Surface-science groups need to place a probe inside an ultra-high-vacuum chamber and shift it by hand while the chamber stays pumped. They need a manual XYZ manipulator that bolts to a chamber port and carries the probe on its own flange. Often only one large port is free, so the same unit must also take five small feedthroughs.

The chamber may hold the unit upright, sideways or upside down. The probe must stay where it is left, without a clamp to tighten. Between experiments the whole unit is baked in place. Worn guides and drives must be replaceable without cutting a weld.

We build 100 a year in a vacuum-equipment machine shop, in small batches on general machine tools. There is no budget for moulds or dies, and one fitter assembles each unit.

| Item | Target or limit |
|---|---|
| Sideways offset | 10 mm from the axis in any direction |
| Travel along the axis | 45 mm |
| Reading, each axis | 0.03 mm or finer |
| Probe | 4 kg, centre of mass up to 180 mm from its flange, any attitude |
| Sinking for a 20 N load change | 0.03 mm at most |
| Hand torque to raise the probe | 0.5 N m at most |
| Passage | 30 mm probe head; 8 mm shaft free at full offset |
| Vacuum | 1e-10 mbar; helium leak under 1e-9 mbar l/s |
| Bake | 180 °C, fully assembled |
| Room, travel included, without probe | 290 x 330 mm, 220 mm high |
| Mass | 8 kg at most |
| Chamber port | CF100: 152 mm flange, 16 screws on 130.3 mm |
| Probe flange | CF40: 70 mm, six M6 screws on 58.7 mm |
| Feedthroughs | five CF16: 33.8 mm, six M4 screws on 27 mm, facing away from the chamber |

# The design

## Moving a probe without a sliding seal

1. **An edge-welded bellows takes all the motion.** Sliding rubber seals let too much gas through for 1e-10 mbar. A formed bellows would suit the vacuum, but I can use only about a quarter of its length as stroke if it must also bend sideways. For 45 mm that means 180 mm free and 202 mm stretched. With 57 mm of base and flange the unit stands 260 mm high, against 220. The welded bellows works between 90 and 140.8 mm. It is 48 mm outside and 35.3 mm inside, with 130 folds of 0.13 mm 316L foil.

2. **Air is the largest load.** On the mean diameter of 41.7 mm, 1 bar gives about 140 N toward the chamber. I design for a 4.5 kg probe at 200 mm, so 44 N more. The moving stage and stretched bellows add about 45 N, which makes 230 N along Z. With the unit on its side, each cross slide sees about 85 N.

## One column behind five ports

3. **Two rods stand at the back.** Three rods round the bellows would load the stage evenly, but the ports fill the front half of the base. The column stands 84 mm behind the axis, on a foot welded to the base's rim. The cost is a cantilever.

4. **Long sleeves keep it from sticking.** The load hangs 84 mm from the rods. At a friction of 0.15, on guides shorter than 2 x 0.15 x 84 = 25 mm it would no longer sink by itself as the screw lowers it. The bronze sleeves are 76.2 mm long on rods of 19.02 mm. In a bake the aluminium carriage outgrows the steel foot by 6e-6 x 180 x 63.5 = 0.07 mm, so the right sleeve guides and the left one floats 0.15 mm each way.

5. **Braces hold the carriage square.** The carriage grips each sleeve over only 12.7 mm. The load hangs 89 mm from the lifting screw, so half of 230 N x 89 mm would put 810 N on the edges of that grip. A brace screwed to the sleeve lower down gives a 57 mm hold and about 180 N. The braces splay 7.5 degrees to clear the bent bellows.

6. **An Acme screw lifts.** A ball screw would run back under 230 N with about 0.08 N m. The 1/2-10 Acme thread has a lead angle of 4 degrees and holds down to a friction of about 0.07. It hangs from a bridge across the rods, in two ball thrust bearings. One turn is 2.54 mm, and 100 ticks on the knob read 0.0254 mm. If the bronze nut wore through, air and weight would drive the stage onto fingers at the ports with 230 N. So a catch nut rides unloaded on the same screw, 0.7 to 2 mm below the first, and the sleeves on either side keep it from turning. Toward the chamber, the carriage can drop no further than that gap.

## Two cross slides around a bellows

7. **Crossed-roller ways carry X and Y.** Plain dovetails need play to slide, and that play shows in the reading. Preloaded rollers have none, and their rails are only 8 mm high. The carriage, middle plate and top plate are aluminium: about 300 cm³, so 0.8 kg. In steel they would weigh 2.4 kg and take the unit past 8 kg.

8. **Micrometer heads push and pull.** A return spring must beat 85 N at its weakest, so in the opposite attitude the thread would carry 170 N. Instead, four disc springs in a screwed collar hold each spindle on a hardened dome with 145 N. The heads have 25.4 mm of stroke. A 50 mm head, some 50 mm longer, would break the plan limits.

9. **Four pins make the stop round.** With both slides at 12.7 mm the offset would be 18 mm, more than the bore's radius of 17.65. Pins of 8 mm hang from the top plate into the carriage's opening, whose corner arcs of 16.7 mm stop them at 12.7 mm in every direction.

10. **The probe flange comes apart.** A solid 70 mm flange can't pass between the top plate's rails, whose seats are 64 mm apart. The knife edge therefore sits on a 48.25 mm insert, which passes the plate's 51 mm bore. A split bolt ring closes round it, and a pilot in that bore keeps the halves from spreading.

## Fitting the ports and surviving the bake

11. **The ports stand as close as they can.** On a radius of 44.45 mm and 45 degrees apart, their centres are 34.0 mm from each other, for flanges of 33.8 mm. The nearest chamber screw has 6.3 mm from its axis to a port flange. An M8 socket head needs 6.5, so those screws have small twelve-point heads.

12. **There is no plastic or rubber, but for the lock patches on the preload screws.** These are rated for 230 °C and lie in air. Apart from the copper gaskets, only low-carbon stainless steel sees vacuum.

## Making 100 a year

- **Vacuum parts:** turned from 304L and 316L, then TIG welded. The bellows comes from a bellows maker, who stamps and edge welds its diaphragms. There is no budget for dies, so he must already have them for 48 x 35.3 mm; I still have to ask. Welding pulls the base, so it is stress relieved before its sealing face and knife edge are turned. The rod seats are bored with the base lying on that face.
- **Plates, bridge, braces and brackets:** milled from 6061-T6 and anodised. Seats that must agree are cut in one set-up.
- **Rods:** 440C, turned, induction hardened and ground to length in pairs.
- **Foot and split ring:** milled from 304L and 304.
- **Screw, nut, knob, stop post, sleeves and coupling parts:** turned; sleeve bores are finished last.
- **Catch nut:** a block milled from bronze bar, then bored and threaded on the lathe.
- **Scale and stem spacer:** laser cut.
- **Bought:** roller ways, micrometer heads with a grooved spindle, bearings, disc springs, shims, clips, pins and screws.

## Assembly

1. Weld foot and port necks to the base and tack the port flanges. Relieve, finish the faces and clean.
2. Weld the bellows, its end rings and the insert together and into the base. Leak test; nothing is cut after this.
3. Stand the rods and the lower stop post in the foot, and set the catch nut on the post.
4. Build carriage and slides on the bench and preload the rollers.
5. Lower the stage over rods and bellows. Close the split ring round the insert and screw it down.
6. Run the lead screw through both nuts. If the gap between them is outside 0.7 to 2 mm, back the screw out, draw the catch nut out at the back between the sleeves and put it in again turned half round, which shifts its thread by 1.27 mm. Note the gap; add bearings, bridge, lock nuts and knob.
7. Fit the micrometers, picking a shim for each spring stack.
8. Fit scale and pointer, run the full stroke, tighten the rods' screws and test for leaks again.

## Check against the brief

| Target | Verdict |
|---|---|
| Offset 10 mm | Met: 12.7 mm in any direction |
| Travel 45 mm | 49.5 to 50.8 mm between stops, depending on the catch nut's gap; to be checked against the height of the buyer's feedthroughs |
| Reading 0.03 mm | Met: 0.0254 mm on all axes, at room temperature |
| 4 kg probe, any attitude | To be tested; on its side at full height each rod sees about 17 N m, or 25 MPa |
| Stays where it is left | To be tested; by calculation the lifting screw holds down to a friction of 0.07, the micrometers to about 0.02 |
| Sinking 0.03 mm | Missed on its side at full height: 20 N at the probe, 330 mm off, bends the rods' free 56 mm by 20 x 330 x 56 / (200,000 x 2 x 6,420) = 0.00014 rad, so the probe drops 0.05 mm. With the column underneath, air and probe tip the carriage opposite ways, so at any height 20 N can also swing the sleeves through their play, 0.03 to 0.064 mm by the tolerances. The probe, 303 mm beyond their lower ends, then drops up to 0.064 x 303 / 76.2 = 0.25 mm. Thicker rods and sleeves sprung against play are needed, sized together with foot and slides; they add mass and friction. Upright: to be tested |
| Torque 0.5 N m | To be checked with the sprung sleeves; without springs, 230 N plus 81 N sleeve friction needs 0.41 N m, greased, and about 0.43 N m at full forward offset |
| Passage | Met: 35.3 mm bore for the 30 mm head; at 12.7 mm offset 2 x (17.65 - 12.7) = 9.9 mm is free for the 8 mm shaft |
| Vacuum and leak rate | To be tested on every unit |
| Bake 180 °C | To be tested; parts chosen for 200 °C |
| Room | Met: 260 x 297 x 199 mm with travel, against 290 x 330 x 220 |
| Mass 8 kg | About 7 kg estimated; to be weighed |
| Flange interfaces | Met: one CF100 (152 mm, 16 holes on 130.3), one CF40 (70 mm, six M6 on 58.7), five CF16 (33.8 mm, six M4 on 27, facing away from the chamber) |
| Service without cutting a weld | Met: the split ring opens and the stage lifts off |

Weak spots, open wherever I name a change, a check or a question:

- The bellows is worst off at the lowest Z and full offset, under vacuum. I estimate 415 MPa in its end folds, above the yield of annealed 316L; its maker must confirm the life there. If he can't, a smaller opening in the carriage must cut the offset toward 10 mm.
- The roller ways go slack by about 0.05 mm in a bake. Lands, dowels and preload screws back the rails so that the setting should return on cooling; the preload has to be measured after a trial bake.
- Bakes spoil the grease. Screw, rods, rollers and micrometers are greased after each one, since a dry nut can wear through. The gap above the catch nut is measured then too, and the lead nut is replaced once the gap has shrunk by 0.3 mm. Upside down on a vented chamber, stage and probe pull the other way with up to 90 N. The catch nut can't hold that: if the lead nut failed there, the stage would run out to the screw's collar. So the carriage needs a second stop, under the catch nut, to make it hold both ways.
- Two chamber screws lie under the braces, and the stage must be wound up to reach them. At the lowest Z the braces also leave only 36 mm above the centres of the two side ports, and the carriage 54 mm above the front one and part of the other two, so taller feedthroughs there cut the travel short. I ask the buyer how tall and wide his are, plugs included: 45 mm of travel leaves them 36 + 5.8 = 41.8 mm above the centres of the side ports, but only 36 mm at the back of a plug 20 mm wide, as the braces slope down toward the rods.

Still to do; the model that follows doesn't have the thicker rods, the sprung sleeves or the catch nut's second stop:

1. Draw the catch nut's second stop, and test the nut both ways with the first nut's thread removed. This holds up release.
2. Size the rods and the sleeves' springs, and check the mass against 8 kg and the torque against 0.5 N m. This holds up release.
3. Get the feedthrough heights and widths. This holds up release, as taller ones would change the braces.
4. Get the bellows maker's answer on life and dies. This holds up release.

design.py (build123d, millimetres) builds the pieces and their assembly, and ends with product, the parts list, where each made piece names the folder of its shop programs. Its other words: bodies: what moves as one, the first standing still; joins: how the copies of a body hold; joints: a tree, each at 0 in the pose drawn; stops: copies that meet at the end of a range; couples: gears, screws, belts and cables; springs: their two ends; order: each copy with the way it comes from, and how far; show: about six seconds of the product at work; stands: false if it is held, hung or bolted down; mounted: what a wall, door or bench holds; carries: the load of its use; yearly: how many are made in a year; spec: the ratings, loads, sizes and flows of such a product; tools: tool points with their payload; tolerances: datums, sizes and fits that matter, by piece. Part 1 of 3:

FILE: design.py
"""Manual UHV XYZ manipulator: CF100 base with five CF16 ports, CF40 travelling flange, X and Y +-12.7, Z 50.8."""

from math import cos, pi, radians, sin, tan

from build123d import *


# ---- Travels
XY_TRAVEL = 12.7  # each way from the middle
Z_TRAVEL = 50.8
PAYLOAD_KG, PAYLOAD_ARM = 4.5, 200  # in any attitude, centred this far from the travelling flange at most
PAYLOAD = round(PAYLOAD_KG * 9.81)
AIR_LOAD = 140  # N: 1 bar on the mean area of the bellows
Z_LOAD = PAYLOAD + AIR_LOAD
XY_LOAD = 85  # N: payload and stages lying on their side, and the offset bellows

PLATE = 12.7
WIDTH = 101.6  # foot, carriage, middle plate and bridge
EDGE, BREAK = 0.5, 0.3  # chamfers on flanges and shafts, and on seats and small pieces
SLIT, DRILL_POINT = 1.0, 140
KNURL_PITCH, KNURL_DEPTH, KNURL_HELIX = 1.2, 0.5, 30  # diamond knurl DIN 82 RGE, flanks at 90 degrees
KNURL_STEP = KNURL_PITCH / sin(radians(KNURL_HELIX))  # from groove to groove along the axis
RUN = 0.03  # play of a running fit, off the shaft
GROUND = 0.01  # play of ground, bought parts
PRESS = 0.02
PITCH = {3: 0.5, 4: 0.7, 5: 0.8, 6: 1.0, 8: 1.25}
CLEARANCE = {3: 3.4, 4: 4.5, 5: 5.5, 6: 6.6, 8: 9.0}
COUNTERBORE = {3: 6.0, 4: 7.6, 5: 9.5, 6: 10.5, 8: 14.0}
CAP_HEAD = {3: 5.5, 4: 7.0, 5: 8.5, 6: 10.0, 8: 13.0}
CAP_KEY = {3: 2.5, 4: 3.0, 5: 4.0, 6: 5.0, 8: 6.0}
SUNK_HEAD_D, SUNK_KEY = 6.72, 2
M3_TAP, M4_TAP, M5_TAP = 7, 10, 10  # blind threads

# ---- CF sealing faces
KNIFE_DEPTH, KNIFE_FLOOR, KNIFE_ANGLE, KNIFE_BACK = 0.65, 1.2, 20, 0.2
KNIFE_LAND = 0.1  # the flat on the tip, where its height is gauged

# Base: CF100 flange
BASE_D, BASE_T = 152, 20
BASE_RECESS, BASE_KNIFE = 120.6, 115.3
BASE_BOLT_CIRCLE, BASE_BOLTS, BASE_BOLT_D = 130.3, 16, 8.4  # for 5/16 twelve-point bolts: the ports leave no room for wider heads
LEAK_GROOVE_W, LEAK_GROOVE_DEPTH = 2.5, 1.0
WELD_LIP, WELD_RELIEF_W, WELD_RELIEF_DEPTH = 1.0, 2.5, 1.5

# Ports: CF16 flange, tapped; as on a rotatable flange, a bolt ring lies round the knife edge on the neck's head
MINI_D, MINI_T, MINI_RECESS, MINI_KNIFE, MINI_BORE, MINI_BOLT_CIRCLE = 33.8, 7.5, 21.4, 18.3, 16, 27
MINI_BOLT_ANGLES = range(30, 360, 60)
PORT_RADIUS, PORT_ANGLES = 44.45, (0, -45, -90, -135, -180)
MOUTH_D, MOUTH_DEPTH = 16.3, 6.5
NECK_D, NECK_HEAD_DEPTH, WELD_PLAY = 18, 3.5, 0.05
NECK_Z = 4  # the neck's weld lies up in its bore, clear of the base's gasket
PORT_FACE = BASE_T + MINI_T
NECK_L = PORT_FACE - NECK_Z

# Foot
FOOT_Z, FOOT_T, FOOT_BACK = 0.5, 19, 105
FOOT_TOP = FOOT_Z + FOOT_T
FOOT_WELD_BEVEL = 1  # above and below, so that the two seams pull alike; the beads fill it
FOOT_SEAT, HEAD_SINK_M8 = 5, 8.5  # M8 screws keep the rods seated with the payload lying sideways

# ---- Z column
ROD_D, ROD_X, ROD_Y = 19.05, 31.75, 84
BRIDGE_TOP, BRIDGE_W, HEAD_SINK_M6 = 166, 31.75, 6.5
BRIDGE_Z = BRIDGE_TOP - PLATE
BRIDGE_SEAT, ROD_TAP = 2.5, 17
ROD_Z = FOOT_TOP - FOOT_SEAT
ROD_L = BRIDGE_Z + BRIDGE_SEAT - ROD_Z

# Carriage
CARRIAGE_TOP, CARRIAGE_FRONT, CARRIAGE_L = 94.5, -71, 177.8
CARRIAGE_Z, CARRIAGE_BACK = CARRIAGE_TOP - PLATE, CARRIAGE_FRONT + CARRIAGE_L
CARRIAGE_MID = CARRIAGE_Z + PLATE / 2
CLAMP_TAP = 9
CLAMP_Y, HEAD_SINK_M4 = 102, 4.5
SLEEVE_D, SLEEVE_L, SLEEVE_PROUD = 28.6, 76.2, 6.35
SLEEVE_Z = CARRIAGE_TOP + SLEEVE_PROUD - SLEEVE_L
SLEEVE_FLOAT = 0.15  # of the left sleeve, each way along X: for the rods' spacing, and the carriage's growth in a bake
GREASE_GROOVE_D, GREASE_GROOVE_W, GREASE_GROOVE_AT, GREASE_HOLE_D = 21, 3, 22, 2
GREASE_Z = (GREASE_GROOVE_AT + GREASE_GROOVE_W / 2, SLEEVE_L - GREASE_GROOVE_AT - GREASE_GROOVE_W / 2)

# Braces, measured from the rod's axis
BRACE_W, BRACE_H, BRACE_SLOPE, BRACE_SPLAY = 9.5, 12.7, 30, 7.5
BRACE_REACH, BRACE_NOSE, BRACE_SCREW_AT, BRACE_GRIP = 106, 6, 101.5, 6.5
BRACE_HOLES_AT, BRACE_HOLE_D = (37.5, 88), 6.5
BRACE_RISE, BRACE_DEPTH = tan(radians(BRACE_SLOPE)), BRACE_H / cos(radians(BRACE_SLOPE))
BRACE_HEEL = -BRACE_NOSE - BRACE_REACH * BRACE_RISE
HEEL_SCREW_DROP, HEEL_SCREW_AT = 50.5, SLEEVE_D / 2 + 4  # ties the saddle to the sleeve
SLEEVE_TAP_AT, FLOAT_ANGLE = CARRIAGE_Z - HEEL_SCREW_DROP - SLEEVE_Z, 90 + BRACE_SPLAY
BOLT_ROOM, BOLT_NOTCH_AT, BOLT_NOTCH_ROUND = 14, 21, 3.5  # a notch clears the head or nut of the base's bolt under each brace
BOLT_NOTCH_Z = BASE_T + BOLT_ROOM - CARRIAGE_Z

# Lead screw and nut: 1/2-10 Acme, right hand
SCREW_Y, SCREW_D, LEAD, ACME_FLANK = 89, 12.7, 2.54, 14.5
SCREW_ROOT, NUT_MINOR, NUT_MAJOR, ACME_PLAY, THREAD_LEAD_IN = 9.9, 10.2, 13, 0.08, 1.6
NUT_D, NUT_PLAY = 22, 0.1
NUT_FLANGE_D, NUT_FLANGE_T, NUT_TAIL, NUT_BOLT_CIRCLE = 34, 4, 4, 28.5
NUT_L = PLATE + NUT_FLANGE_T + NUT_TAIL
NUT_Z = CARRIAGE_TOP - NUT_L
# A catch nut rides unloaded on the screw below the lead nut; where their threads start differently, the gap is up to half a lead wider
CATCH_GAP, CATCH_PITCHES, CATCH_W = 0.7, 5, 34.5  # the sleeves on either side keep it from turning
CATCH_L, CATCH_Z = CATCH_PITCHES * LEAD - CATCH_GAP, NUT_Z - CATCH_PITCHES * LEAD
SCREW_Z = CATCH_Z - 2 * LEAD
STOP_Z = CARRIAGE_TOP + Z_TRAVEL  # the nut meets the screw's collar here
STOP_COLLAR_D, THREAD_RELIEF = 15, 5
POST_D, POST_BORE, POST_BORE_DEPTH = 25.4, 14, 10  # lower stop
POST_L, POST_PILOT_D, POST_PILOT_L = CATCH_Z - FOOT_TOP, ROD_D - NUT_PLAY, FOOT_SEAT - 1

# The screw hangs from the bridge in two ball thrust bearings F8-16M and a bush
JOURNAL_D, THRUST_D, THRUST_T, THRUST_SEAT, THRUST_SEAT_D = 8, 16, 5, 3, 16.2
THRUST_WASHER_T, THRUST_BALL_CIRCLE, THRUST_BALL_D, THRUST_BALLS, THRUST_CAGE_T, THRUST_PLAY = 1.4, 12, 2.8, 9, 0.8, 0.2
BUSH_D, BUSH_L, BUSH_PRESS, BUSH_CLOSE_IN = 12, 6, 0.03, 0.02
BUSH_BORE = JOURNAL_D + BUSH_CLOSE_IN  # pressing closes it to size
SHIM_D, SHIM_BORE, SHIM_T, LOCK_NUT_T, LOCK_NUT_AF, LOCK_NUT_PITCH = 14, 8.1, 1, 4, 13, 1
LOWER_THRUST_Z, UPPER_THRUST_Z = BRIDGE_Z + THRUST_SEAT, BRIDGE_TOP - THRUST_SEAT
SHIM_Z = UPPER_THRUST_Z + THRUST_T
SPIGOT_D, SPIGOT_Z, SPIGOT_L, SPIGOT_FLAT, SPIGOT_FLAT_L = 6.35, 178.5, 13, 0.6, 12

# Knob
KNOB_Z, KNOB_D, KNOB_RIM, HUB_D, HUB_L, KNOB_ROUND = 166.5, 50.8, 12.7, 38.1, 20, 1
KNOB_KNURL = (HUB_L + BREAK, HUB_L + KNOB_RIM - KNOB_ROUND - BREAK)
KNOB_RECESS_D, KNOB_SOCKET, KNOB_SCREW_Z = 20, 15, 182.5
# The hub is a dial with ticks of 0.0254, read at an index line on the bridge
DIAL_TICKS, DIAL_SHORT, DIAL_LONG, DIAL_GROOVE_D, DIAL_DEPTH = 100, 2, 3.5, 1, 0.05
DIAL_CIRCLE = HUB_D + DIAL_GROOVE_D - 2 * DIAL_DEPTH
INDEX_L, INDEX_DEPTH = 5, 0.2

# Scale and pointer
SCALE_W, SCALE_T, SCALE_Y = 19.05, 3, 82
SCALE_L = BRIDGE_TOP - FOOT_Z
SCALE_RELIEF, SCALE_RELIEF_W = 0.5, 21  # in the carriage's side, where it passes the scale
SCALE_SCREW_Z, SCALE_SINK_D = (FOOT_Z + FOOT_T / 2, BRIDGE_Z + PLATE / 2), 7.3
TICK_W, TICK_DEPTH, TICK_SHORT, TICK_LONG, TICK_GROUP = 0.2, 0.3, 3, 5, 5  # one tick a turn of the knob
POINTER_Y, POINTER_D, POINTER_L, POINTER_SINK = 63.5, 9.5, 8, 4.2
PIN_D, PIN_L, PIN_AT, PIN_TIP_D = 3.2, 11.5, 5.5, 0.4
PIN_SHANK_D, PIN_SHANK_L, PIN_LEAD_IN = 3, 1.7, 0.15
TICK_X = POINTER_Y + POINTER_D / 2 + PIN_L - SCALE_Y
TICKS = [(CARRIAGE_MID - FOOT_Z + k * LEAD, TICK_SHORT if k % TICK_GROUP else TICK_LONG) for k in range(round(Z_TRAVEL / LEAD) + 1)]

# ---- Crossed-roller ways, size 3 x 100
RAIL_L, RAIL_W, RAIL_H, RAIL_PAIR, RAIL_EDGE = 100, 8.3, 8, 18, 0.4
RAIL_HOLES, RAIL_HOLE_OFF, RAIL_BORE_D, RAIL_BORE_DEPTH = (-37.5, -12.5, 12.5, 37.5), 5.5, 6, 3.1
END_SCREW_OFF, END_SCREW_L, END_SCREW_TAP, END_HEAD_D, END_HEAD_H, END_HEAD_ROUND = 5, 5, 6.5, 7.8, 1.8, 0.8
CROSS_L, CROSS_W, CROSS_DEPTH = 4, 0.9, 1.3
ROLLER_D, ROLLER_L, ROLLER_PITCH, ROLLERS = 3, 2.8, 5, 14
CAGE_L, CAGE_H, CAGE_T = 72, 7, 0.4
CAGE_TRAVEL = XY_TRAVEL / 2  # a cage rolls half as far as its plate
X_WAY, Y_WAY = 52, 41  # roller lines from the middle
RAIL_RELIEF, RAIL_RELIEF_W = 0.4, 10  # under the moving rails
DOWEL_D, DOWEL_L, DOWEL_PROUD, DOWEL_AT = 3, 12, 5, 25  # the rear X rail lies against two dowels
Y_DOWEL_PROUD, DOWEL_SOCKET, DOWEL_SLOT_L = 3.5, 4.5, 3.6  # the right Y rail stands on two

# ---- XY plates
MIDDLE_Z = CARRIAGE_TOP + RAIL_H
MIDDLE_TOP, MIDDLE_MID, MIDDLE_L = MIDDLE_Z + PLATE, MIDDLE_Z + PLATE / 2, 100
X_WAY_Z, Y_WAY_Z = CARRIAGE_TOP + RAIL_H / 2, MIDDLE_TOP + RAIL_H / 2
MIDDLE_OPENING = (58, 80, 5.5)  # width, length and corners: clears the bellows and the stop pins
X_LAND_L, X_LAND_H = 76, 4  # the inner X rails bear on its sides
X_LAND_W, Y_LAND_W = 2 * X_WAY - RAIL_PAIR, 2 * Y_WAY - RAIL_PAIR
TOP_W, TOP_L, TOP_T, TOP_FACE = Y_LAND_W + 2 * RAIL_W, 98, 19, 134.5
TOP_Z = TOP_FACE - TOP_T
Y_LAND_H = MIDDLE_TOP + RAIL_H - TOP_Z
TOP_OPENING = 51
GIB_BAR_L, GIB_BAR_W, GIB_BAR_H, GIB_BAR_Y, GIB_BAR_SCREW_X = 81.5, 9.5, 7.5, -66, 35
GIB_PLATE_L, GIB_PLATE_H, GIB_PLATE_T, GIB_PLATE_SCREW_Y = 76.2, 19.5, 6.35, 25.4
# These screws set the preload, and the rail's four cap screws then clamp it.
# A bake opens the ways by 0.05 and lets the rails slip. Lands, dowels and these self-locking screws back every rail, so the setting returns on cooling
PRELOAD_SCREWS, SET_SCREW_L, Y_PRELOAD_H = (-25, 0, 25), 6, 3

# XY stop: four pins hang from the top plate into the carriage's opening. Its corners are arcs about them, so the flange stays within a circle
STOP_PIN_D, STOP_PIN_L, STOP_PIN_X, STOP_PIN_Y = 8, 40, 24, 22.5
STOP_PIN_SEAT, STOP_HOLE_DEPTH, STOP_DRILL_D, STOP_DRILL_DEPTH = 13, 14, 7.8, 15
STOP_ARC = XY_TRAVEL + STOP_PIN_D / 2
CARRIAGE_OPENING = (2 * (STOP_PIN_X + STOP_ARC), 2 * (STOP_PIN_Y + STOP_ARC), STOP_ARC)

# ---- Travelling flange: CF40 flange, tapped; a split bolt ring round a knife-edge insert
FLANGE_D, FLANGE_T, FLANGE_RECESS, FLANGE_KNIFE, FLANGE_BOLT_CIRCLE = 70, 12.7, 48.3, 41.9, 58.7
FLANGE_FACE = TOP_FACE + FLANGE_T
SPLIT_ANGLE, SPLIT_GAP = -15, 0.8
FLANGE_TAPS, FLANGE_SCREWS = (15, 75, 135), (45, 105, 165)  # degrees from the split
FLANGE_SINK_D, FLANGE_SINK = 8, 5
FLANGE_GROOVE_W, FLANGE_GROOVE_DEPTH = 1.5, 0.8  # leak-check groove through the middle screw of each half
TONGUE_D, TONGUE_TOP, TONGUE_PLAY, INSERT_PLAY = 42.5, 6.5, 0.25, 0.05
PILOT_D, PILOT_L, INSERT_DROP = TOP_OPENING - GROUND, 8, 10  # tongue and insert run on down into the top plate
TUBE_D, TUBE_SETBACK = 38.1, 5.3

# Bellows and end rings
BELLOWS_D, BELLOWS_BORE, BELLOWS_Z = 48, 35.3, 24
BELLOWS_L = 90  # under four bores long when stretched, so it needs no guide
# Free near mid stroke; at its shortest, evacuated and on the XY stop, the end folds keep a rim pitch of over three plies
BELLOWS_FREE, BELLOWS_FOLDS, BELLOWS_PLY = 114, 130, 0.13
BELLOWS_TOP = BELLOWS_Z + BELLOWS_L
LOWER_RING_L, UPPER_RING_L = BELLOWS_Z - KNIFE_FLOOR, FLANGE_FACE - TUBE_SETBACK - BELLOWS_TOP
END_RING_T, END_RING_LIP, END_RING_SHOULDER_D = 2, 0.4, 42
LOWER_RING_SHOULDER, UPPER_RING_SHOULDER = BELLOWS_Z - BASE_T, TOP_FACE - INSERT_DROP - BELLOWS_TOP

# ---- Micrometer drives, measured outward from the face of the plate that they move
BRACKET_L, BRACKET_W, BRACKET_H, BRACKET_FOOT, BRACKET_POST, BRACKET_ROUND = 47.6, 25.4, 41.3, 9.5, 11.1, 3.5
BRACKET_SCREW_OFF, BRACKET_SINK = 6.35, 5.2
SPINDLE_RISE, PINCH_RISE, HEAD_SINK_M3 = 21.5, 32.5, 3.3  # rises are over the bracket's screws
PINCH_AT = BRACKET_L - BRACKET_POST / 2
X_SPINDLE_Z, Y_SPINDLE_Z = CARRIAGE_MID + SPINDLE_RISE, MIDDLE_MID + SPINDLE_RISE
RECEIVER_D, RECEIVER_PITCH, RECEIVER_L, RECEIVER_EDGE, RECEIVER_SCREW_OFF = 22, 1, 8, 0.7, 6.2
RECEIVER_FLANGE_D, RECEIVER_RELIEF_D, RECEIVER_RELIEF_L = 24.5, 20.6, 2  # the collar is tightened on this flange
ANVIL_D, ANVIL_H, ANVIL_CROWN, ANVIL_SHANK_D, ANVIL_SHANK_L = 5.5, 1.5, 0.25, 4, 6
COLLAR_D, COLLAR_AT, COLLAR_L, COLLAR_MOUTH = 28.6, 1, 22.2, 16
COLLAR_BAND, COLLAR_ROUNDS = 3, (1, 2.5)  # plain ends, rounded toward the plate and toward the micrometer
COLLAR_KNURL = (COLLAR_BAND, COLLAR_L - COLLAR_BAND)
COLLAR_LIP, COLLAR_THREAD_L, COLLAR_RELIEF_D, COLLAR_RELIEF_L = 1.5, 10, 22.4, 4
BEARING_D, BEARING_T, BALL_CIRCLE, BALL_D = 19.05, 5.56, 12.7, 3.5  # ball bearing R4A, open
BALLS, RACE_GAP, RIBBON_W, RIBBON_T = 8, 2.4, 1.2, 0.6
BEARING_AT = COLLAR_AT + COLLAR_L - COLLAR_LIP - BEARING_T
COLLAR_SEAT_D, COLLAR_SEAT_AT = 19.3, COLLAR_THREAD_L + COLLAR_RELIEF_L  # the bearing finds the spindle's axis on the lip
# Four disc springs in series hold the spindle on the anvil with 145 N, well over XY_LOAD
DISC_D, DISC_BORE, DISC_T, DISC_FREE, DISC_FITTED, DISCS = 12.7, 6.5, 0.45, 0.85, 0.7, 4
# Each drive's shim is picked to fill the measured room, less the stack's height under 145 N; one step of the set is 10 N
SPRING_SHIM_D, SPRING_SHIM_BORE, SPRING_SHIM_T = 9.5, 6.4, 0.5
SPRING_SHIM_AT = BEARING_AT - SPRING_SHIM_T
DISCS_AT = SPRING_SHIM_AT - DISCS * DISC_FITTED
TIP_RING_D, TIP_RING_L, TIP_CUP_D, TIP_CUP_DEPTH = 15, 3.7, 11.4, 2.5
TIP_RING_AT = DISCS_AT - TIP_RING_L
CLIP_D, CLIP_T, CLIP_GAP, CLIP_GROOVE_D, CLIP_GROOVE_W = 11, 0.7, 4.1, 5, 0.75  # retaining clip DIN 6799 size 5 and its groove
CLIP_AT = TIP_RING_AT + TIP_CUP_DEPTH - CLIP_T
SPINDLE_D, SPINDLE_TIP, MICROMETER_PITCH = 6.35, RECEIVER_L + ANVIL_H, 0.635
STEM_D, STEM_L, SHOULDER_AT, SHOULDER_D = 12.7, 12.7, BRACKET_L + (MIDDLE_L - TOP_L) / 2, 15
STEM_PITCH = 0.635  # 1/2-40 UNS, drawn tight against the shoulder: it takes the thrust without play, also when a bake eases the clamp
SPACER_BORE, SPACER_T = 12.9, SHOULDER_AT - BRACKET_L  # seats the X head, whose bracket stands that much nearer its plate
LOCK_RING_AT, LOCK_RING_L, LOCK_RING_D, LOCK_RING_PITCH = 50.5, 6, 17, 0.5
LOCK_GROOVE_D, LOCK_GROOVE_W = 16, 0.6
BARREL_D, BARREL_END = 13.5, 92
THIMBLE_AT, THIMBLE_BEVEL, THIMBLE_D, GRIP_AT, GRIP_D, THIMBLE_END = 75, 2.5, 15, 95.5, 16, 120.5
THIMBLE_BORE, THIMBLE_LIP_D, THIMBLE_FLOOR = BARREL_D + 0.2, 14, BARREL_END + XY_TRAVEL + 1
THIMBLE_TICKS, GRADUATION_W, GRADUATION_DEPTH, GRADUATION_L = 25, 0.12, 0.15, 1.5
THIMBLE_SCREW_D, THIMBLE_SINK_D, THIMBLE_SCREW_HEAD, THIMBLE_SCREW_L, THIMBLE_TAP = 8.5, 8.6, 2, 6, 8
THIMBLE_SCREW_AT = THIMBLE_END - THIMBLE_SCREW_HEAD
MICROMETER_THREAD_D, MICROMETER_THREAD_AT, MICROMETER_NUT_AT, BARREL_BORE = 8, 66, 77, 8.5


def on_circle(d, angles, z=0, y=0):
    """Places at these angles on a circle of diameter d about (0, y)."""
    return [(d / 2 * cos(radians(a)), y + d / 2 * sin(radians(a)), z) for a in angles]


# ---- Hole patterns that pieces share, as (x, y), but the brace's own as (x, z)
SIDES = (-1, 1)
PORTS = [p[:2] for p in on_circle(2 * PORT_RADIUS, PORT_ANGLES)]
BASE_HOLES = [p[:2] for p in on_circle(BASE_BOLT_CIRCLE, [(k + 0.5) * 360 / BASE_BOLTS for k in range(BASE_BOLTS)])]
FLANGE_HOLES = [p[:2] for p in on_circle(FLANGE_BOLT_CIRCLE, [SPLIT_ANGLE + half + a for half in (0, 180) for a in FLANGE_SCREWS])]
SCALE_HOLES = [(0, z - FOOT_Z) for z in SCALE_SCREW_Z]
X_DOWELS = [(s * DOWEL_AT, X_WAY + (RAIL_PAIR + DOWEL_D) / 2) for s in SIDES]
Y_DOWELS = [(Y_WAY + RAIL_HOLE_OFF, s * DOWEL_AT) for s in SIDES]
STOP_PINS = [(s * STOP_PIN_X, t * STOP_PIN_Y) for s in SIDES for t in SIDES]
GIB_BAR_HOLES = [(s * GIB_BAR_SCREW_X, GIB_BAR_Y) for s in SIDES]
BRACE_HOLES = [(x, BRACE_HEEL + BRACE_DEPTH / 2 + x * BRACE_RISE) for x in BRACE_HOLES_AT]
RODS = [(s * ROD_X, ROD_Y) for s in SIDES]
FOOT_SEATS = [RODS[0], (0, SCREW_Y), RODS[1]]
NUT_SCREW_ANGLES = (90, 210, 330)
BRACE_SCREWS = [(s * (ROD_X + BRACE_SCREW_AT * sin(radians(BRACE_SPLAY))), ROD_Y - BRACE_SCREW_AT * cos(radians(BRACE_SPLAY))) for s in SIDES]
X_OUTER_HOLES = [(x, s * (X_WAY + RAIL_HOLE_OFF)) for s in SIDES for x in RAIL_HOLES]
X_INNER_HOLES = [(x, s * (X_WAY - RAIL_HOLE_OFF)) for s in SIDES for x in RAIL_HOLES]
Y_OUTER_HOLES = [(s * (Y_WAY + RAIL_HOLE_OFF), y) for s in SIDES for y in RAIL_HOLES]
Y_INNER_HOLES = [(s * (Y_WAY - RAIL_HOLE_OFF), y) for s in SIDES for y in RAIL_HOLES]

UP, DOWN, RIGHT, LEFT, BACK, FRONT = (0, 0, 1), (0, 0, -1), (1, 0, 0), (-1, 0, 0), (0, 1, 0), (0, -1, 0)
ON_BASE, HANGING = (Align.CENTER, Align.CENTER, Align.MIN), (Align.CENTER, Align.CENTER, Align.MAX)


# ---- Features
def at_height(points, z):
    return [(x, y, z) for x, y in points]


def profile(*points):
    """A closed outline in the XZ plane; for a turned piece the points are (radius, z)."""
    with BuildSketch(Plane.XZ, mode=Mode.PRIVATE) as outline:
        with BuildLine():
            Polyline(*points, close=True)
        make_face()
    return outline.sketch


def ring(outer, bore, z0, z1, mode=Mode.ADD):
    revolve(profile((bore / 2, z0), (outer / 2, z0), (outer / 2, z1), (bore / 2, z1)), Axis.Z, mode=mode)


def drill(places, way, d, depth):
    with Locations(*[Plane(p, z_dir=way) for p in places]):
        Cylinder(d / 2, depth, align=ON_BASE, mode=Mode.SUBTRACT)


def countersink(places, way, d):
    with Locations(*[Plane(p, z_dir=way) for p in places]):
        Cone(d / 2, d / 4, d / 4, align=ON_BASE, mode=Mode.SUBTRACT)


def seat(places, way, d, depth):
    """A bore that fits, with its lead-in."""
    drill(places, way, d, depth)
    with Locations(*[Plane(p, z_dir=way) for p in places]):
        Cone(d / 2 + BREAK, d / 2 - BREAK, 2 * BREAK, align=ON_BASE, mode=Mode.SUBTRACT)


def tap_blind(places, way, size, depth):
    """A thread at its major diameter; the tap drill goes three pitches deeper."""
    drill(places, way, round(size - PITCH[size], 1), depth + 3 * PITCH[size])
    drill(places, way, size, depth)


def tap_end(z, way, size):
    """A countersunk thread in the end of a rod."""
    tap_blind([(0, 0, z)], way, size, ROD_TAP)
    countersink([(0, 0, z)], way, size + 2 * BREAK)
    core_r = round(size - PITCH[size], 1) / 2
    with Locations(Plane((0, 0, z), z_dir=way).offset(ROD_TAP + 3 * PITCH[size])):
        Cone(core_r, 0, core_r / tan(radians(DRILL_POINT / 2)), align=ON_BASE, mode=Mode.SUBTRACT)


def counterbore(places, way, size, depth, sink):
    drill(places, way, CLEARANCE[size], depth)
    drill(places, way, COUNTERBORE[size], sink)


def gasket_recess(recess, knife, face, way):
    """Section of a CF flange's recess with its knife edge, in the face at that height; way is 1 where the metal lies above it."""
    outer, inner = (knife + KNIFE_LAND) / 2, (knife - KNIFE_LAND) / 2
    wall_depth = KNIFE_DEPTH + (recess / 2 - outer) * tan(radians(KNIFE_ANGLE))
    points = [(0, 0), (recess / 2, 0), (recess / 2, wall_depth), (outer, KNIFE_DEPTH), (inner, KNIFE_DEPTH), (inner - KNIFE_BACK, KNIFE_FLOOR), (0, KNIFE_FLOOR)]
    return [(r, face + way * depth) for r, depth in points]


def knife_edge(recess, knife, face, way):
    revolve(profile(*gasket_recess(recess, knife, face, way)), Axis.Z, mode=Mode.SUBTRACT)


def acme_groove(inner_d, outer_d, play, start, turns):
    """Cuts a right-hand Acme groove between two diameters; its middle crosses +X at the height start."""
    pitch_r = (SCREW_D - LEAD / 2) / 2
    flank = [(d / 2, LEAD / 4 + play / 2 + way * abs(d / 2 - pitch_r) * tan(radians(ACME_FLANK))) for d, way in ((inner_d, -1), (outer_d, 1))]
    section = profile(*flank, *[(r, -half) for r, half in reversed(flank)])
    with BuildLine(mode=Mode.PRIVATE) as path:
        Helix(LEAD, LEAD, pitch_r)
    one_turn = sweep(section, path.line, is_frenet=True, mode=Mode.PRIVATE)
    for turn in range(turns):
        add(Pos(0, 0, start + turn * LEAD) * one_turn, clean=False, mode=Mode.SUBTRACT)


def knurl_teeth(d):
    return round(pi * d * cos(radians(KNURL_HELIX)) / KNURL_PITCH)


def knurl(d, z0, z1):
    """Rows of diamond teeth of diameter d on a core at their root; the band has chamfered ends, and a tooth on +X in its middle."""
    root, count, rows = d / 2 - KNURL_DEPTH, knurl_teeth(d), round((z1 - z0) / KNURL_STEP)
    height = 1.1 * KNURL_DEPTH  # a tooth's foot lies inside the core
    chamfers = profile((root - EDGE, z0 - EDGE), (root + (z1 - z0) / 2, (z0 + z1) / 2), (root - EDGE, z1 + EDGE))
    band = extrude(chamfers, KNURL_STEP, both=True, mode=Mode.PRIVATE)
    with BuildSketch(Plane.YZ.offset(d / 2 - height), mode=Mode.PRIVATE) as diamond:
        length = height * KNURL_STEP / KNURL_PITCH
        width = length * 2 * pi * root / count / KNURL_STEP
        Polygon((width, 0), (0, length), (-width, 0), (0, -length), align=None)
    tooth = loft([diamond.sketch, Vertex(d / 2, 0, 0)], mode=Mode.PRIVATE)
    teeth = []
    for row in range(-rows, rows + 1):
        first = Pos(0, 0, (z0 + z1 + row * KNURL_STEP) / 2) * tooth & band
        teeth += [Rot(0, 0, (k + row / 2) * 360 / count) * first for k in range(count)]
    add(teeth, clean=False)


def rims(part, d):
    """The circular edges of that diameter."""
    return part.edges().filter_by(GeomType.CIRCLE).filter_by(lambda edge: abs(2 * edge.radius - d) < 1e-3).sort_by(Axis.Z)


# ---- Vacuum envelope
def make_base_flange():
    with BuildPart() as flange:
        Cylinder(BASE_D / 2, BASE_T, align=ON_BASE)
        chamfer(rims(flange, BASE_D), EDGE)
        knife_edge(BASE_RECESS, BASE_KNIFE, 0, 1)
        drill(at_height(BASE_HOLES, 0), UP, BASE_BOLT_D, BASE_T)
        for places, d in (([(0, 0)], TUBE_D), (PORTS, NECK_D)):
            drill(at_height(places, 0), UP, d, BASE_T)
            countersink(at_height(places, BASE_T), DOWN, d + 2 * EDGE)
        # A relief leaves a lip as thin as the end ring for the last weld, far from the knife edge
        ring(TUBE_D + 2 * (WELD_LIP + WELD_RELIEF_W), TUBE_D + 2 * WELD_LIP, 0, KNIFE_FLOOR + WELD_RELIEF_DEPTH, Mode.SUBTRACT)
        # Leak-check grooves
        with Locations(*[(0, s * (BASE_D + BASE_RECESS) / 4) for s in SIDES]):
            Box(LEAK_GROOVE_W, (BASE_D - BASE_RECESS) / 2 + 1, LEAK_GROOVE_DEPTH, align=ON_BASE, mode=Mode.SUBTRACT)
    return flange.part


def make_mini_flange():
    """Its recess seats the neck's head and confines the gasket."""
    with BuildPart() as flange:
        ring(MINI_D, NECK_D + 2 * WELD_PLAY, 0, MINI_T)
        chamfer(rims(flange, MINI_D), EDGE)
        drill([(0, 0, MINI_T)], DOWN, MINI_RECESS, NECK_HEAD_DEPTH)
        drill(on_circle(MINI_BOLT_CIRCLE, MINI_BOLT_ANGLES), UP, 4, MINI_T)  # M4 through
    return flange.part


def make_port_neck():
    """Origin in the port's face; its head carries the CF16 knife edge."""
    with BuildPart() as neck:
        ring(NECK_D - WELD_PLAY, MINI_BORE, -NECK_L, -NECK_HEAD_DEPTH)
        ring(MINI_RECESS - INSERT_PLAY, MINI_BORE, -NECK_HEAD_DEPTH, 0)
        chamfer(rims(neck, MINI_RECESS - INSERT_PLAY)[0], BREAK / 2)
        knife_edge(MINI_RECESS, MINI_KNIFE, 0, -1)
        drill([(0, 0, 0)], DOWN, MOUTH_D, MOUTH_DEPTH)
    return neck.part


def end_ring_section(length, shoulder):
    """Tube with a shoulder for its flange, and a disc for the bellows at z = 0; the disc thins to a weld lip of three plies."""
    tube_r, shoulder_r, lip_r = (TUBE_D - WELD_PLAY) / 2, END_RING_SHOULDER_D / 2, BELLOWS_D / 2
    return profile((BELLOWS_BORE / 2, 0), (lip_r, 0), (lip_r, END_RING_LIP), (lip_r - WELD_LIP, END_RING_LIP), (lip_r - WELD_LIP, END_RING_T),
                   (shoulder_r, END_RING_T), (shoulder_r, shoulder), (tube_r, shoulder), (tube_r, length), (BELLOWS_BORE / 2, length))


def make_lower_end_ring():
    with BuildPart() as end_ring:
        revolve(end_ring_section(LOWER_RING_L, LOWER_RING_SHOULDER), Axis.Z)
    return end_ring.part


def make_upper_end_ring():
    with BuildPart() as end_ring:
        revolve(end_ring_section(UPPER_RING_L, UPPER_RING_SHOULDER), Axis.Z)
    return end_ring.part


def make_bellows():
    with BuildPart() as bellows:
        ring(BELLOWS_D, BELLOWS_BORE, 0, BELLOWS_L)
    return bellows.part


def make_flange_insert():
    """Carries the CF40 knife edge, and is small enough to pass through the top plate."""
    with BuildPart() as insert:
        ring(FLANGE_RECESS - INSERT_PLAY, TUBE_D, -INSERT_DROP, FLANGE_T)
        chamfer([rims(insert, FLANGE_RECESS - INSERT_PLAY)[0], rims(insert, TUBE_D)[0]], EDGE)
        knife_edge(FLANGE_RECESS, FLANGE_KNIFE, FLANGE_T, -1)
        ring(FLANGE_RECESS, TONGUE_D - EDGE, -PILOT_L - TONGUE_PLAY, TONGUE_TOP, Mode.SUBTRACT)
    return insert.part


def make_flange_half():
    """Half of the bolt ring; its tongue holds the insert both ways, and its pilot in the top plate keeps it from spreading or rolling under the bolts."""
    with BuildPart() as half:
        ring(FLANGE_D, FLANGE_RECESS, 0, FLANGE_T)
        chamfer(rims(half, FLANGE_D), EDGE)
        ring(PILOT_D, TONGUE_D, -PILOT_L, TONGUE_TOP)
        chamfer(rims(half, PILOT_D)[0], EDGE)
        split(bisect_by=Plane((0, SPLIT_GAP / 2, 0), z_dir=BACK))
        drill(on_circle(FLANGE_BOLT_CIRCLE, FLANGE_TAPS), UP, 6, FLANGE_T)  # M6 through
        screws = on_circle(FLANGE_BOLT_CIRCLE, FLANGE_SCREWS, FLANGE_T)
        drill(screws, DOWN, CLEARANCE[4], FLANGE_T)
        drill(screws, DOWN, FLANGE_SINK_D, FLANGE_SINK)
        with Locations(Location(screws[1], (0, 0, FLANGE_SCREWS[1]))):
            Box(FLANGE_D - FLANGE_RECESS, FLANGE_GROOVE_W, FLANGE_GROOVE_DEPTH, align=HANGING, mode=Mode.SUBTRACT)
    return half.part


# ---- Z column
def make_foot():
    """Origin on the base flange's axis."""
    with BuildPart() as foot:
        with BuildSketch():
            Rectangle(WIDTH, FOOT_BACK, align=(Align.CENTER, Align.MIN))
            Circle(BASE_D / 2, mode=Mode.SUBTRACT)
        extrude(amount=FOOT_T)
        chamfer(rims(foot, BASE_D), FOOT_WELD_BEVEL)
        seat(at_height(FOOT_SEATS, FOOT_T), DOWN, ROD_D, FOOT_SEAT)
        counterbore(at_height(FOOT_SEATS, 0), UP, 8, FOOT_T, HEAD_SINK_M8)
        tap_blind([(WIDTH / 2, SCALE_Y, FOOT_T / 2)], LEFT, 3, M3_TAP)
    return foot.part


def make_guide_rod():
    with BuildPart() as rod:
        Cylinder((ROD_D - RUN) / 2, ROD_L, align=ON_BASE)
        chamfer(rims(rod, ROD_D - RUN), EDGE)
        tap_end(0, UP, 8)
        tap_end(ROD_L, DOWN, 6)
    return rod.part


def make_stop_post():
    """The catch nut lands on it at the bottom of the stroke; the screw's end hangs free in its bore."""
    with BuildPart() as post:
        Cylinder(POST_D / 2, POST_L, align=ON_BASE)
        Cylinder(POST_PILOT_D / 2, POST_PILOT_L, align=HANGING)
        chamfer([*rims(post, POST_D), rims(post, POST_PILOT_D)[0]], EDGE)
        drill([(0, 0, POST_L)], DOWN, POST_BORE, POST_BORE_DEPTH)
        tap_end(-POST_PILOT_L, UP, 8)
    return post.part


def make_bridge():
    """Origin midway between the rods."""
    rods, screw_y = [(s * ROD_X, 0) for s in SIDES], SCREW_Y - ROD_Y
    with BuildPart() as bridge:
        Box(WIDTH, BRIDGE_W, PLATE, align=ON_BASE)
        seat(at_height(rods, 0), UP, ROD_D, BRIDGE_SEAT)
        counterbore(at_height(rods, PLATE), DOWN, 6, PLATE, HEAD_SINK_M6)
        drill([(0, screw_y, 0)], UP, BUSH_D, PLATE)
        seat([(0, screw_y, 0)], UP, THRUST_SEAT_D, THRUST_SEAT)
        seat([(0, screw_y, PLATE)], DOWN, THRUST_SEAT_D, THRUST_SEAT)
        tap_blind([(WIDTH / 2, SCALE_Y - ROD_Y, PLATE / 2)], LEFT, 3, M3_TAP)
        with BuildSketch(Plane((HUB_D / 2, screw_y, PLATE), x_dir=BACK, z_dir=RIGHT)):
            Polygon((-INDEX_DEPTH, 0), (0, -INDEX_DEPTH), (INDEX_DEPTH, 0), align=None)
        extrude(amount=INDEX_L, mode=Mode.SUBTRACT)
    return bridge.part


def make_lead_screw():
    """From below: Acme thread, relief, stop collar, journal, M8 x 1 for the lock nuts, spigot with a flat for the knob."""
    collar, journal, fine_thread, spigot = (z - SCREW_Z for z in (STOP_Z, LOWER_THRUST_Z - THRUST_T, SHIM_Z, SPIGOT_Z))
    thread_end, core_r = collar - THREAD_RELIEF, SCREW_D / 2 - THREAD_LEAD_IN
    with BuildPart() as screw:
        revolve(profile((0, 0), (core_r, 0), (SCREW_D / 2, THREAD_LEAD_IN), (SCREW_D / 2, thread_end - THREAD_LEAD_IN), (core_r, thread_end), (core_r, collar),
                        (STOP_COLLAR_D / 2, collar), (STOP_COLLAR_D / 2, journal), ((JOURNAL_D - RUN) / 2, journal), ((JOURNAL_D - RUN) / 2, fine_thread),
                        (JOURNAL_D / 2, fine_thread), (JOURNAL_D / 2, spigot), ((SPIGOT_D - RUN) / 2, spigot),
                        ((SPIGOT_D - RUN) / 2, spigot + SPIGOT_L), (0, spigot + SPIGOT_L)), Axis.Z)
        chamfer([rims(screw, JOURNAL_D)[-1], rims(screw, SPIGOT_D - RUN)[-1]], EDGE)
        with Locations((0, SPIGOT_D / 2 - SPIGOT_FLAT, spigot + SPIGOT_L - SPIGOT_FLAT_L)):
            Box(SPIGOT_D, SPIGOT_D, SPIGOT_L, align=(Align.CENTER, Align.MIN, Align.MIN), mode=Mode.SUBTRACT)
        acme_groove(SCREW_ROOT, NUT_MAJOR, ACME_PLAY, -LEAD, round(thread_end / LEAD) + 2)
    return screw.part


def make_screw_bush():
    with BuildPart() as bush:
        ring(BUSH_D + BUSH_PRESS, BUSH_BORE, 0, BUSH_L)
        chamfer(bush.edges().filter_by(GeomType.CIRCLE), BREAK)
    return bush.part


def make_knob():
    recess, rim = SPIGOT_Z - KNOB_Z, KNOB_D - 2 * KNURL_DEPTH
    with BuildPart() as knob:
        Cylinder(HUB_D / 2, HUB_L, align=ON_BASE)
        with Locations((0, 0, HUB_L)):
            Cylinder(rim / 2, KNOB_RIM, align=ON_BASE)
        fillet(rims(knob, rim)[-1], KNOB_ROUND)
        drill([(0, 0, 0)], UP, KNOB_RECESS_D, recess)
        drill([(0, 0, recess)], UP, SPIGOT_D, KNOB_SOCKET)
        drill([(0, 0, KNOB_SCREW_Z - KNOB_Z)], BACK, 4, HUB_D / 2)  # M4 for the set screw
        for count, length in ((DIAL_TICKS, DIAL_SHORT), (DIAL_TICKS // TICK_GROUP, DIAL_LONG)):
            with PolarLocations(DIAL_CIRCLE / 2, count):
                Cylinder(DIAL_GROOVE_D / 2, length, align=ON_BASE, mode=Mode.SUBTRACT)
        knurl(KNOB_D, *KNOB_KNURL)
    return knob.part


def make_scale():
    """Lies flat: x across the strip, y along it from its lower end."""
    screws = at_height(SCALE_HOLES, SCALE_T)
    with BuildPart() as strip:
        Box(SCALE_W, SCALE_L, SCALE_T, align=(Align.CENTER, Align.MIN, Align.MIN))
        with Locations(*screws):
            CounterSinkHole(CLEARANCE[3] / 2, SCALE_SINK_D / 2, counter_sink_angle=90)
        with BuildSketch(Plane.XY.offset(SCALE_T)):
            for y, length in TICKS:
                with Locations((TICK_X, y)):
                    Rectangle(length, TICK_W, align=(Align.MIN, Align.CENTER))
        extrude(amount=-TICK_DEPTH, mode=Mode.SUBTRACT)
    return strip.part


# ---- Carriage
def make_carriage():
    """Origin on the bellows' axis."""
    mid = PLATE / 2
    with BuildPart() as carriage:
        with BuildSketch():
            with Locations((0, CARRIAGE_FRONT)):
                Rectangle(WIDTH, CARRIAGE_L, align=(Align.CENTER, Align.MIN))
            RectangleRounded(*CARRIAGE_OPENING, mode=Mode.SUBTRACT)
            with Locations(*RODS):
                Rectangle(SLIT, CARRIAGE_BACK - ROD_Y, align=(Align.CENTER, Align.MIN), mode=Mode.SUBTRACT)
        extrude(amount=PLATE)
        seat(at_height(RODS, 0), UP, SLEEVE_D, PLATE)
        seat([(0, SCREW_Y, 0)], UP, NUT_D, PLATE)
        with Locations(*[(0, s * (X_WAY - RAIL_RELIEF_W / 2), PLATE - RAIL_RELIEF) for s in SIDES]):
            Box(WIDTH, RAIL_RELIEF_W, RAIL_RELIEF, align=ON_BASE, mode=Mode.SUBTRACT)
        with Locations((WIDTH / 2, SCALE_Y)):
            Box(2 * SCALE_RELIEF, SCALE_RELIEF_W, PLATE, align=ON_BASE, mode=Mode.SUBTRACT)
        drill(at_height(X_OUTER_HOLES, 0), UP, CLEARANCE[4], PLATE)
        drill(at_height(X_DOWELS, 0), UP, DOWEL_D - PRESS, PLATE)
        drill(at_height(GIB_BAR_HOLES + BRACE_SCREWS, 0), UP, 4, PLATE)  # M4 through
        countersink(at_height(BRACE_SCREWS, PLATE), DOWN, 4 + 2 * EDGE)
        tap_blind(on_circle(NUT_BOLT_CIRCLE, NUT_SCREW_ANGLES, y=SCREW_Y), UP, 3, M3_TAP)
        for s in SIDES:
            inward = (-s, 0, 0)
            # M5 through to the opening: for the micrometer bracket on the right, spare on the left
            drill([(s * WIDTH / 2, t * BRACKET_SCREW_OFF, mid) for t in SIDES], inward, 5, PLATE)
            # A screw across each slit clamps the sleeve
            counterbore([(s * WIDTH / 2, CLAMP_Y, mid)], inward, 4, WIDTH / 2 - ROD_X, HEAD_SINK_M4)
            tap_blind([(s * ROD_X, CLAMP_Y, mid)], inward, 4, CLAMP_TAP)
        tap_blind([(WIDTH / 2, POINTER_Y, mid)], LEFT, 3, M3_TAP)
    return carriage.part


def make_sleeve():
    """After each bake, grease is pressed into its two grooves through the holes at the back."""
    with BuildPart() as sleeve:
        ring(SLEEVE_D - PRESS, ROD_D, 0, SLEEVE_L)
        chamfer(sleeve.edges().filter_by(GeomType.CIRCLE), BREAK)
        drill([(0, 0, z - GREASE_GROOVE_W / 2) for z in GREASE_Z], UP, GREASE_GROOVE_D, GREASE_GROOVE_W)
        drill([(0, 0, z) for z in GREASE_Z], LEFT, GREASE_HOLE_D, SLEEVE_D / 2)
        drill([(0, 0, SLEEVE_TAP_AT)], RIGHT, 4, SLEEVE_D / 2)  # M4 for the brace
    return sleeve.part


def make_floating_sleeve():
    """The left sleeve only keeps the carriage from turning about the right rod, so the two cannot bind."""
    with BuildPart() as sleeve:
        add(make_sleeve())
        with BuildSketch():
            SlotCenterToCenter(2 * SLEEVE_FLOAT, ROD_D, rotation=FLOAT_ANGLE)
        extrude(amount=SLEEVE_L, mode=Mode.SUBTRACT)
    return sleeve.part


def make_lead_nut():
    """The carriage rests on its flange."""
    with BuildPart() as nut:
        ring(NUT_D - NUT_PLAY, NUT_MINOR, 0, NUT_L)
        chamfer(rims(nut, NUT_D - NUT_PLAY), EDGE)
        ring(NUT_FLANGE_D, NUT_D - NUT_PLAY, NUT_TAIL, NUT_TAIL + NUT_FLANGE_T)
        drill(on_circle(NUT_BOLT_CIRCLE, NUT_SCREW_ANGLES, NUT_TAIL), UP, CLEARANCE[3], NUT_FLANGE_T)
        chamfer(rims(nut, NUT_MINOR), THREAD_LEAD_IN)
        acme_groove(NUT_MAJOR, SCREW_ROOT, 0, -LEAD / 2, round(NUT_L / LEAD) + 1)
    return nut.part


def make_catch_nut():
    """Takes the carriage if the lead nut's thread fails."""
    with BuildPart() as nut:
        Box(CATCH_W, NUT_D, CATCH_L, align=ON_BASE)
        drill([(0, 0, 0)], UP, NUT_MINOR, CATCH_L)
        chamfer(rims(nut, NUT_MINOR), THREAD_LEAD_IN)
        acme_groove(NUT_MAJOR, SCREW_ROOT, 0, -LEAD / 2, CATCH_PITCHES + 1)
    return nut.part


def brace_outline(start):
    """The brace's side as (x, z), from the nose round to its lower end at x = start and back."""
    heel = BRACE_HEEL + start * BRACE_RISE
    return [(BRACE_REACH, 0), (BRACE_REACH, -BRACE_NOSE), (start, heel), (start, heel + BRACE_DEPTH), (-(BRACE_HEEL + BRACE_DEPTH) / BRACE_RISE, 0)]


def make_brace():
    """Origin on the rod's axis in the carriage's underside; a saddle at the lower end is screwed to the sleeve."""
    with BuildPart() as brace:
        extrude(profile(*brace_outline(0)), BRACE_W / 2, both=True)
        drill([(0, 0, 0)], DOWN, SLEEVE_D - PRESS, -BRACE_HEEL)
        with BuildSketch(Plane.XZ):
            with Locations((BOLT_NOTCH_AT, BOLT_NOTCH_Z)):
                RectangleRounded(2 * BOLT_ROOM, BOLT_ROOM, BOLT_NOTCH_ROUND, align=(Align.MIN, Align.MAX))
        extrude(amount=BRACE_W / 2, both=True, mode=Mode.SUBTRACT)
        drill([(x, -BRACE_W / 2, z) for x, z in BRACE_HOLES], BACK, BRACE_HOLE_D, BRACE_W)
        drill([(BRACE_SCREW_AT, 0, 0)], DOWN, CLEARANCE[4], BRACE_GRIP)
        drill([(BRACE_SCREW_AT, 0, -BRACE_GRIP)], DOWN, COUNTERBORE[4], BRACE_DEPTH)
        drill([(0, 0, -HEEL_SCREW_DROP)], RIGHT, CLEARANCE[4], HEEL_SCREW_AT)
        drill([(HEEL_SCREW_AT, 0, -HEEL_SCREW_DROP)], RIGHT, COUNTERBORE[4], BRACE_REACH)
    return brace.part


def make_pointer_post():
    with BuildPart() as post:
        Cylinder(POINTER_D / 2, POINTER_L, align=ON_BASE)
        chamfer(rims(post, POINTER_D), BREAK)
        counterbore([(0, 0, POINTER_L)], DOWN, 3, POINTER_L, POINTER_SINK)
        drill([(0, 0, PIN_AT)], BACK, PIN_SHANK_D, POINTER_D / 2)
    return post.part

def make_pointer_pin():
    shank_r = (PIN_SHANK_D + PRESS) / 2
    with BuildPart() as pin:
        revolve(profile((0, -PIN_SHANK_L), (shank_r, -PIN_SHANK_L), (shank_r, 0), (PIN_D / 2, 0), (PIN_D / 2, PIN_L - PIN_D / 2), (PIN_TIP_D / 2, PIN_L), (0, PIN_L)), Axis.Z)
        chamfer(rims(pin, 2 * shank_r)[0], PIN_LEAD_IN)
    return pin.part


# ---- XY slides
def make_middle_plate():
    mid = PLATE / 2
    with BuildPart() as plate:
        Box(WIDTH, MIDDLE_L, PLATE, align=ON_BASE)
        Box(X_LAND_L, X_LAND_W, X_LAND_H, align=HANGING)
        with BuildSketch():
            RectangleRounded(*MIDDLE_OPENING)
        extrude(amount=PLATE, both=True, mode=Mode.SUBTRACT)
        with Locations((0, 0, PLATE - RAIL_RELIEF)):
            Box(2 * Y_WAY, MIDDLE_L, RAIL_RELIEF, align=ON_BASE, mode=Mode.SUBTRACT)
        drill(at_height(X_INNER_HOLES + Y_OUTER_HOLES, 0), UP, CLEARANCE[4], PLATE)
        drill(at_height(Y_DOWELS, 0), UP, DOWEL_D - PRESS, PLATE)
        # The head pockets of the X rails' screws run out through the edges
        with BuildSketch(Plane.XY.offset(PLATE)):
            with Locations(*[(x, s * MIDDLE_L / 2) for s in SIDES for x in RAIL_HOLES]):
                SlotCenterToCenter(MIDDLE_L - 2 * (X_WAY - RAIL_HOLE_OFF), COUNTERBORE[4], rotation=90)
        extrude(amount=-HEAD_SINK_M4, mode=Mode.SUBTRACT)
        drill([(s * BRACKET_SCREW_OFF, -MIDDLE_L / 2, mid) for s in SIDES], BACK, 5, MIDDLE_L / 2)  # M5 through to the opening
        tap_blind([(-WIDTH / 2, s * GIB_PLATE_SCREW_Y, mid) for s in SIDES], RIGHT, 5, M5_TAP)
        tap_blind([(WIDTH / 2, s * RECEIVER_SCREW_OFF, X_SPINDLE_Z - MIDDLE_Z) for s in SIDES], LEFT, 3, M3_TAP)
    return plate.part


def make_top_plate():
    with BuildPart() as plate:
        Box(Y_LAND_W, TOP_L, Y_LAND_H, align=ON_BASE)
        with Locations((0, 0, Y_LAND_H)):
            Box(TOP_W, TOP_L, TOP_T - Y_LAND_H, align=ON_BASE)
        seat([(0, 0, TOP_T)], DOWN, TOP_OPENING, TOP_T)
        drill(at_height(STOP_PINS, 0), UP, STOP_DRILL_D, STOP_DRILL_DEPTH)
        seat(at_height(STOP_PINS, 0), UP, STOP_PIN_D - PRESS, STOP_HOLE_DEPTH)
        counterbore(at_height(Y_INNER_HOLES, TOP_T), DOWN, 4, TOP_T - Y_LAND_H, HEAD_SINK_M4)
        tap_blind(at_height(FLANGE_HOLES, TOP_T), DOWN, 4, M4_TAP)
        tap_blind([(s * RECEIVER_SCREW_OFF, -TOP_L / 2, Y_SPINDLE_Z - TOP_Z) for s in SIDES], BACK, 3, M3_TAP)
    return plate.part


def make_gib_bar():
    """Carries the screws that preload the X ways."""
    with BuildPart() as bar:
        Box(GIB_BAR_L, GIB_BAR_W, GIB_BAR_H, align=ON_BASE)
        counterbore([(s * GIB_BAR_SCREW_X, 0, GIB_BAR_H) for s in SIDES], DOWN, 4, GIB_BAR_H, HEAD_SINK_M4)
        drill([(x, -GIB_BAR_W / 2, RAIL_H / 2) for x in PRELOAD_SCREWS], BACK, 4, GIB_BAR_W)  # M4 through
    return bar.part


def make_gib_plate():
    """Carries the screws that preload the Y ways; x = 0 lies on the middle plate."""
    with BuildPart() as plate:
        Box(GIB_PLATE_T, GIB_PLATE_L, GIB_PLATE_H, align=(Align.MAX, Align.CENTER, Align.MIN))
        drill([(0, s * GIB_PLATE_SCREW_Y, PLATE / 2) for s in SIDES], LEFT, CLEARANCE[5], GIB_PLATE_T)
        drill([(0, y, PLATE + Y_PRELOAD_H) for y in PRELOAD_SCREWS], LEFT, 4, GIB_PLATE_T)  # M4 through
    return plate.part
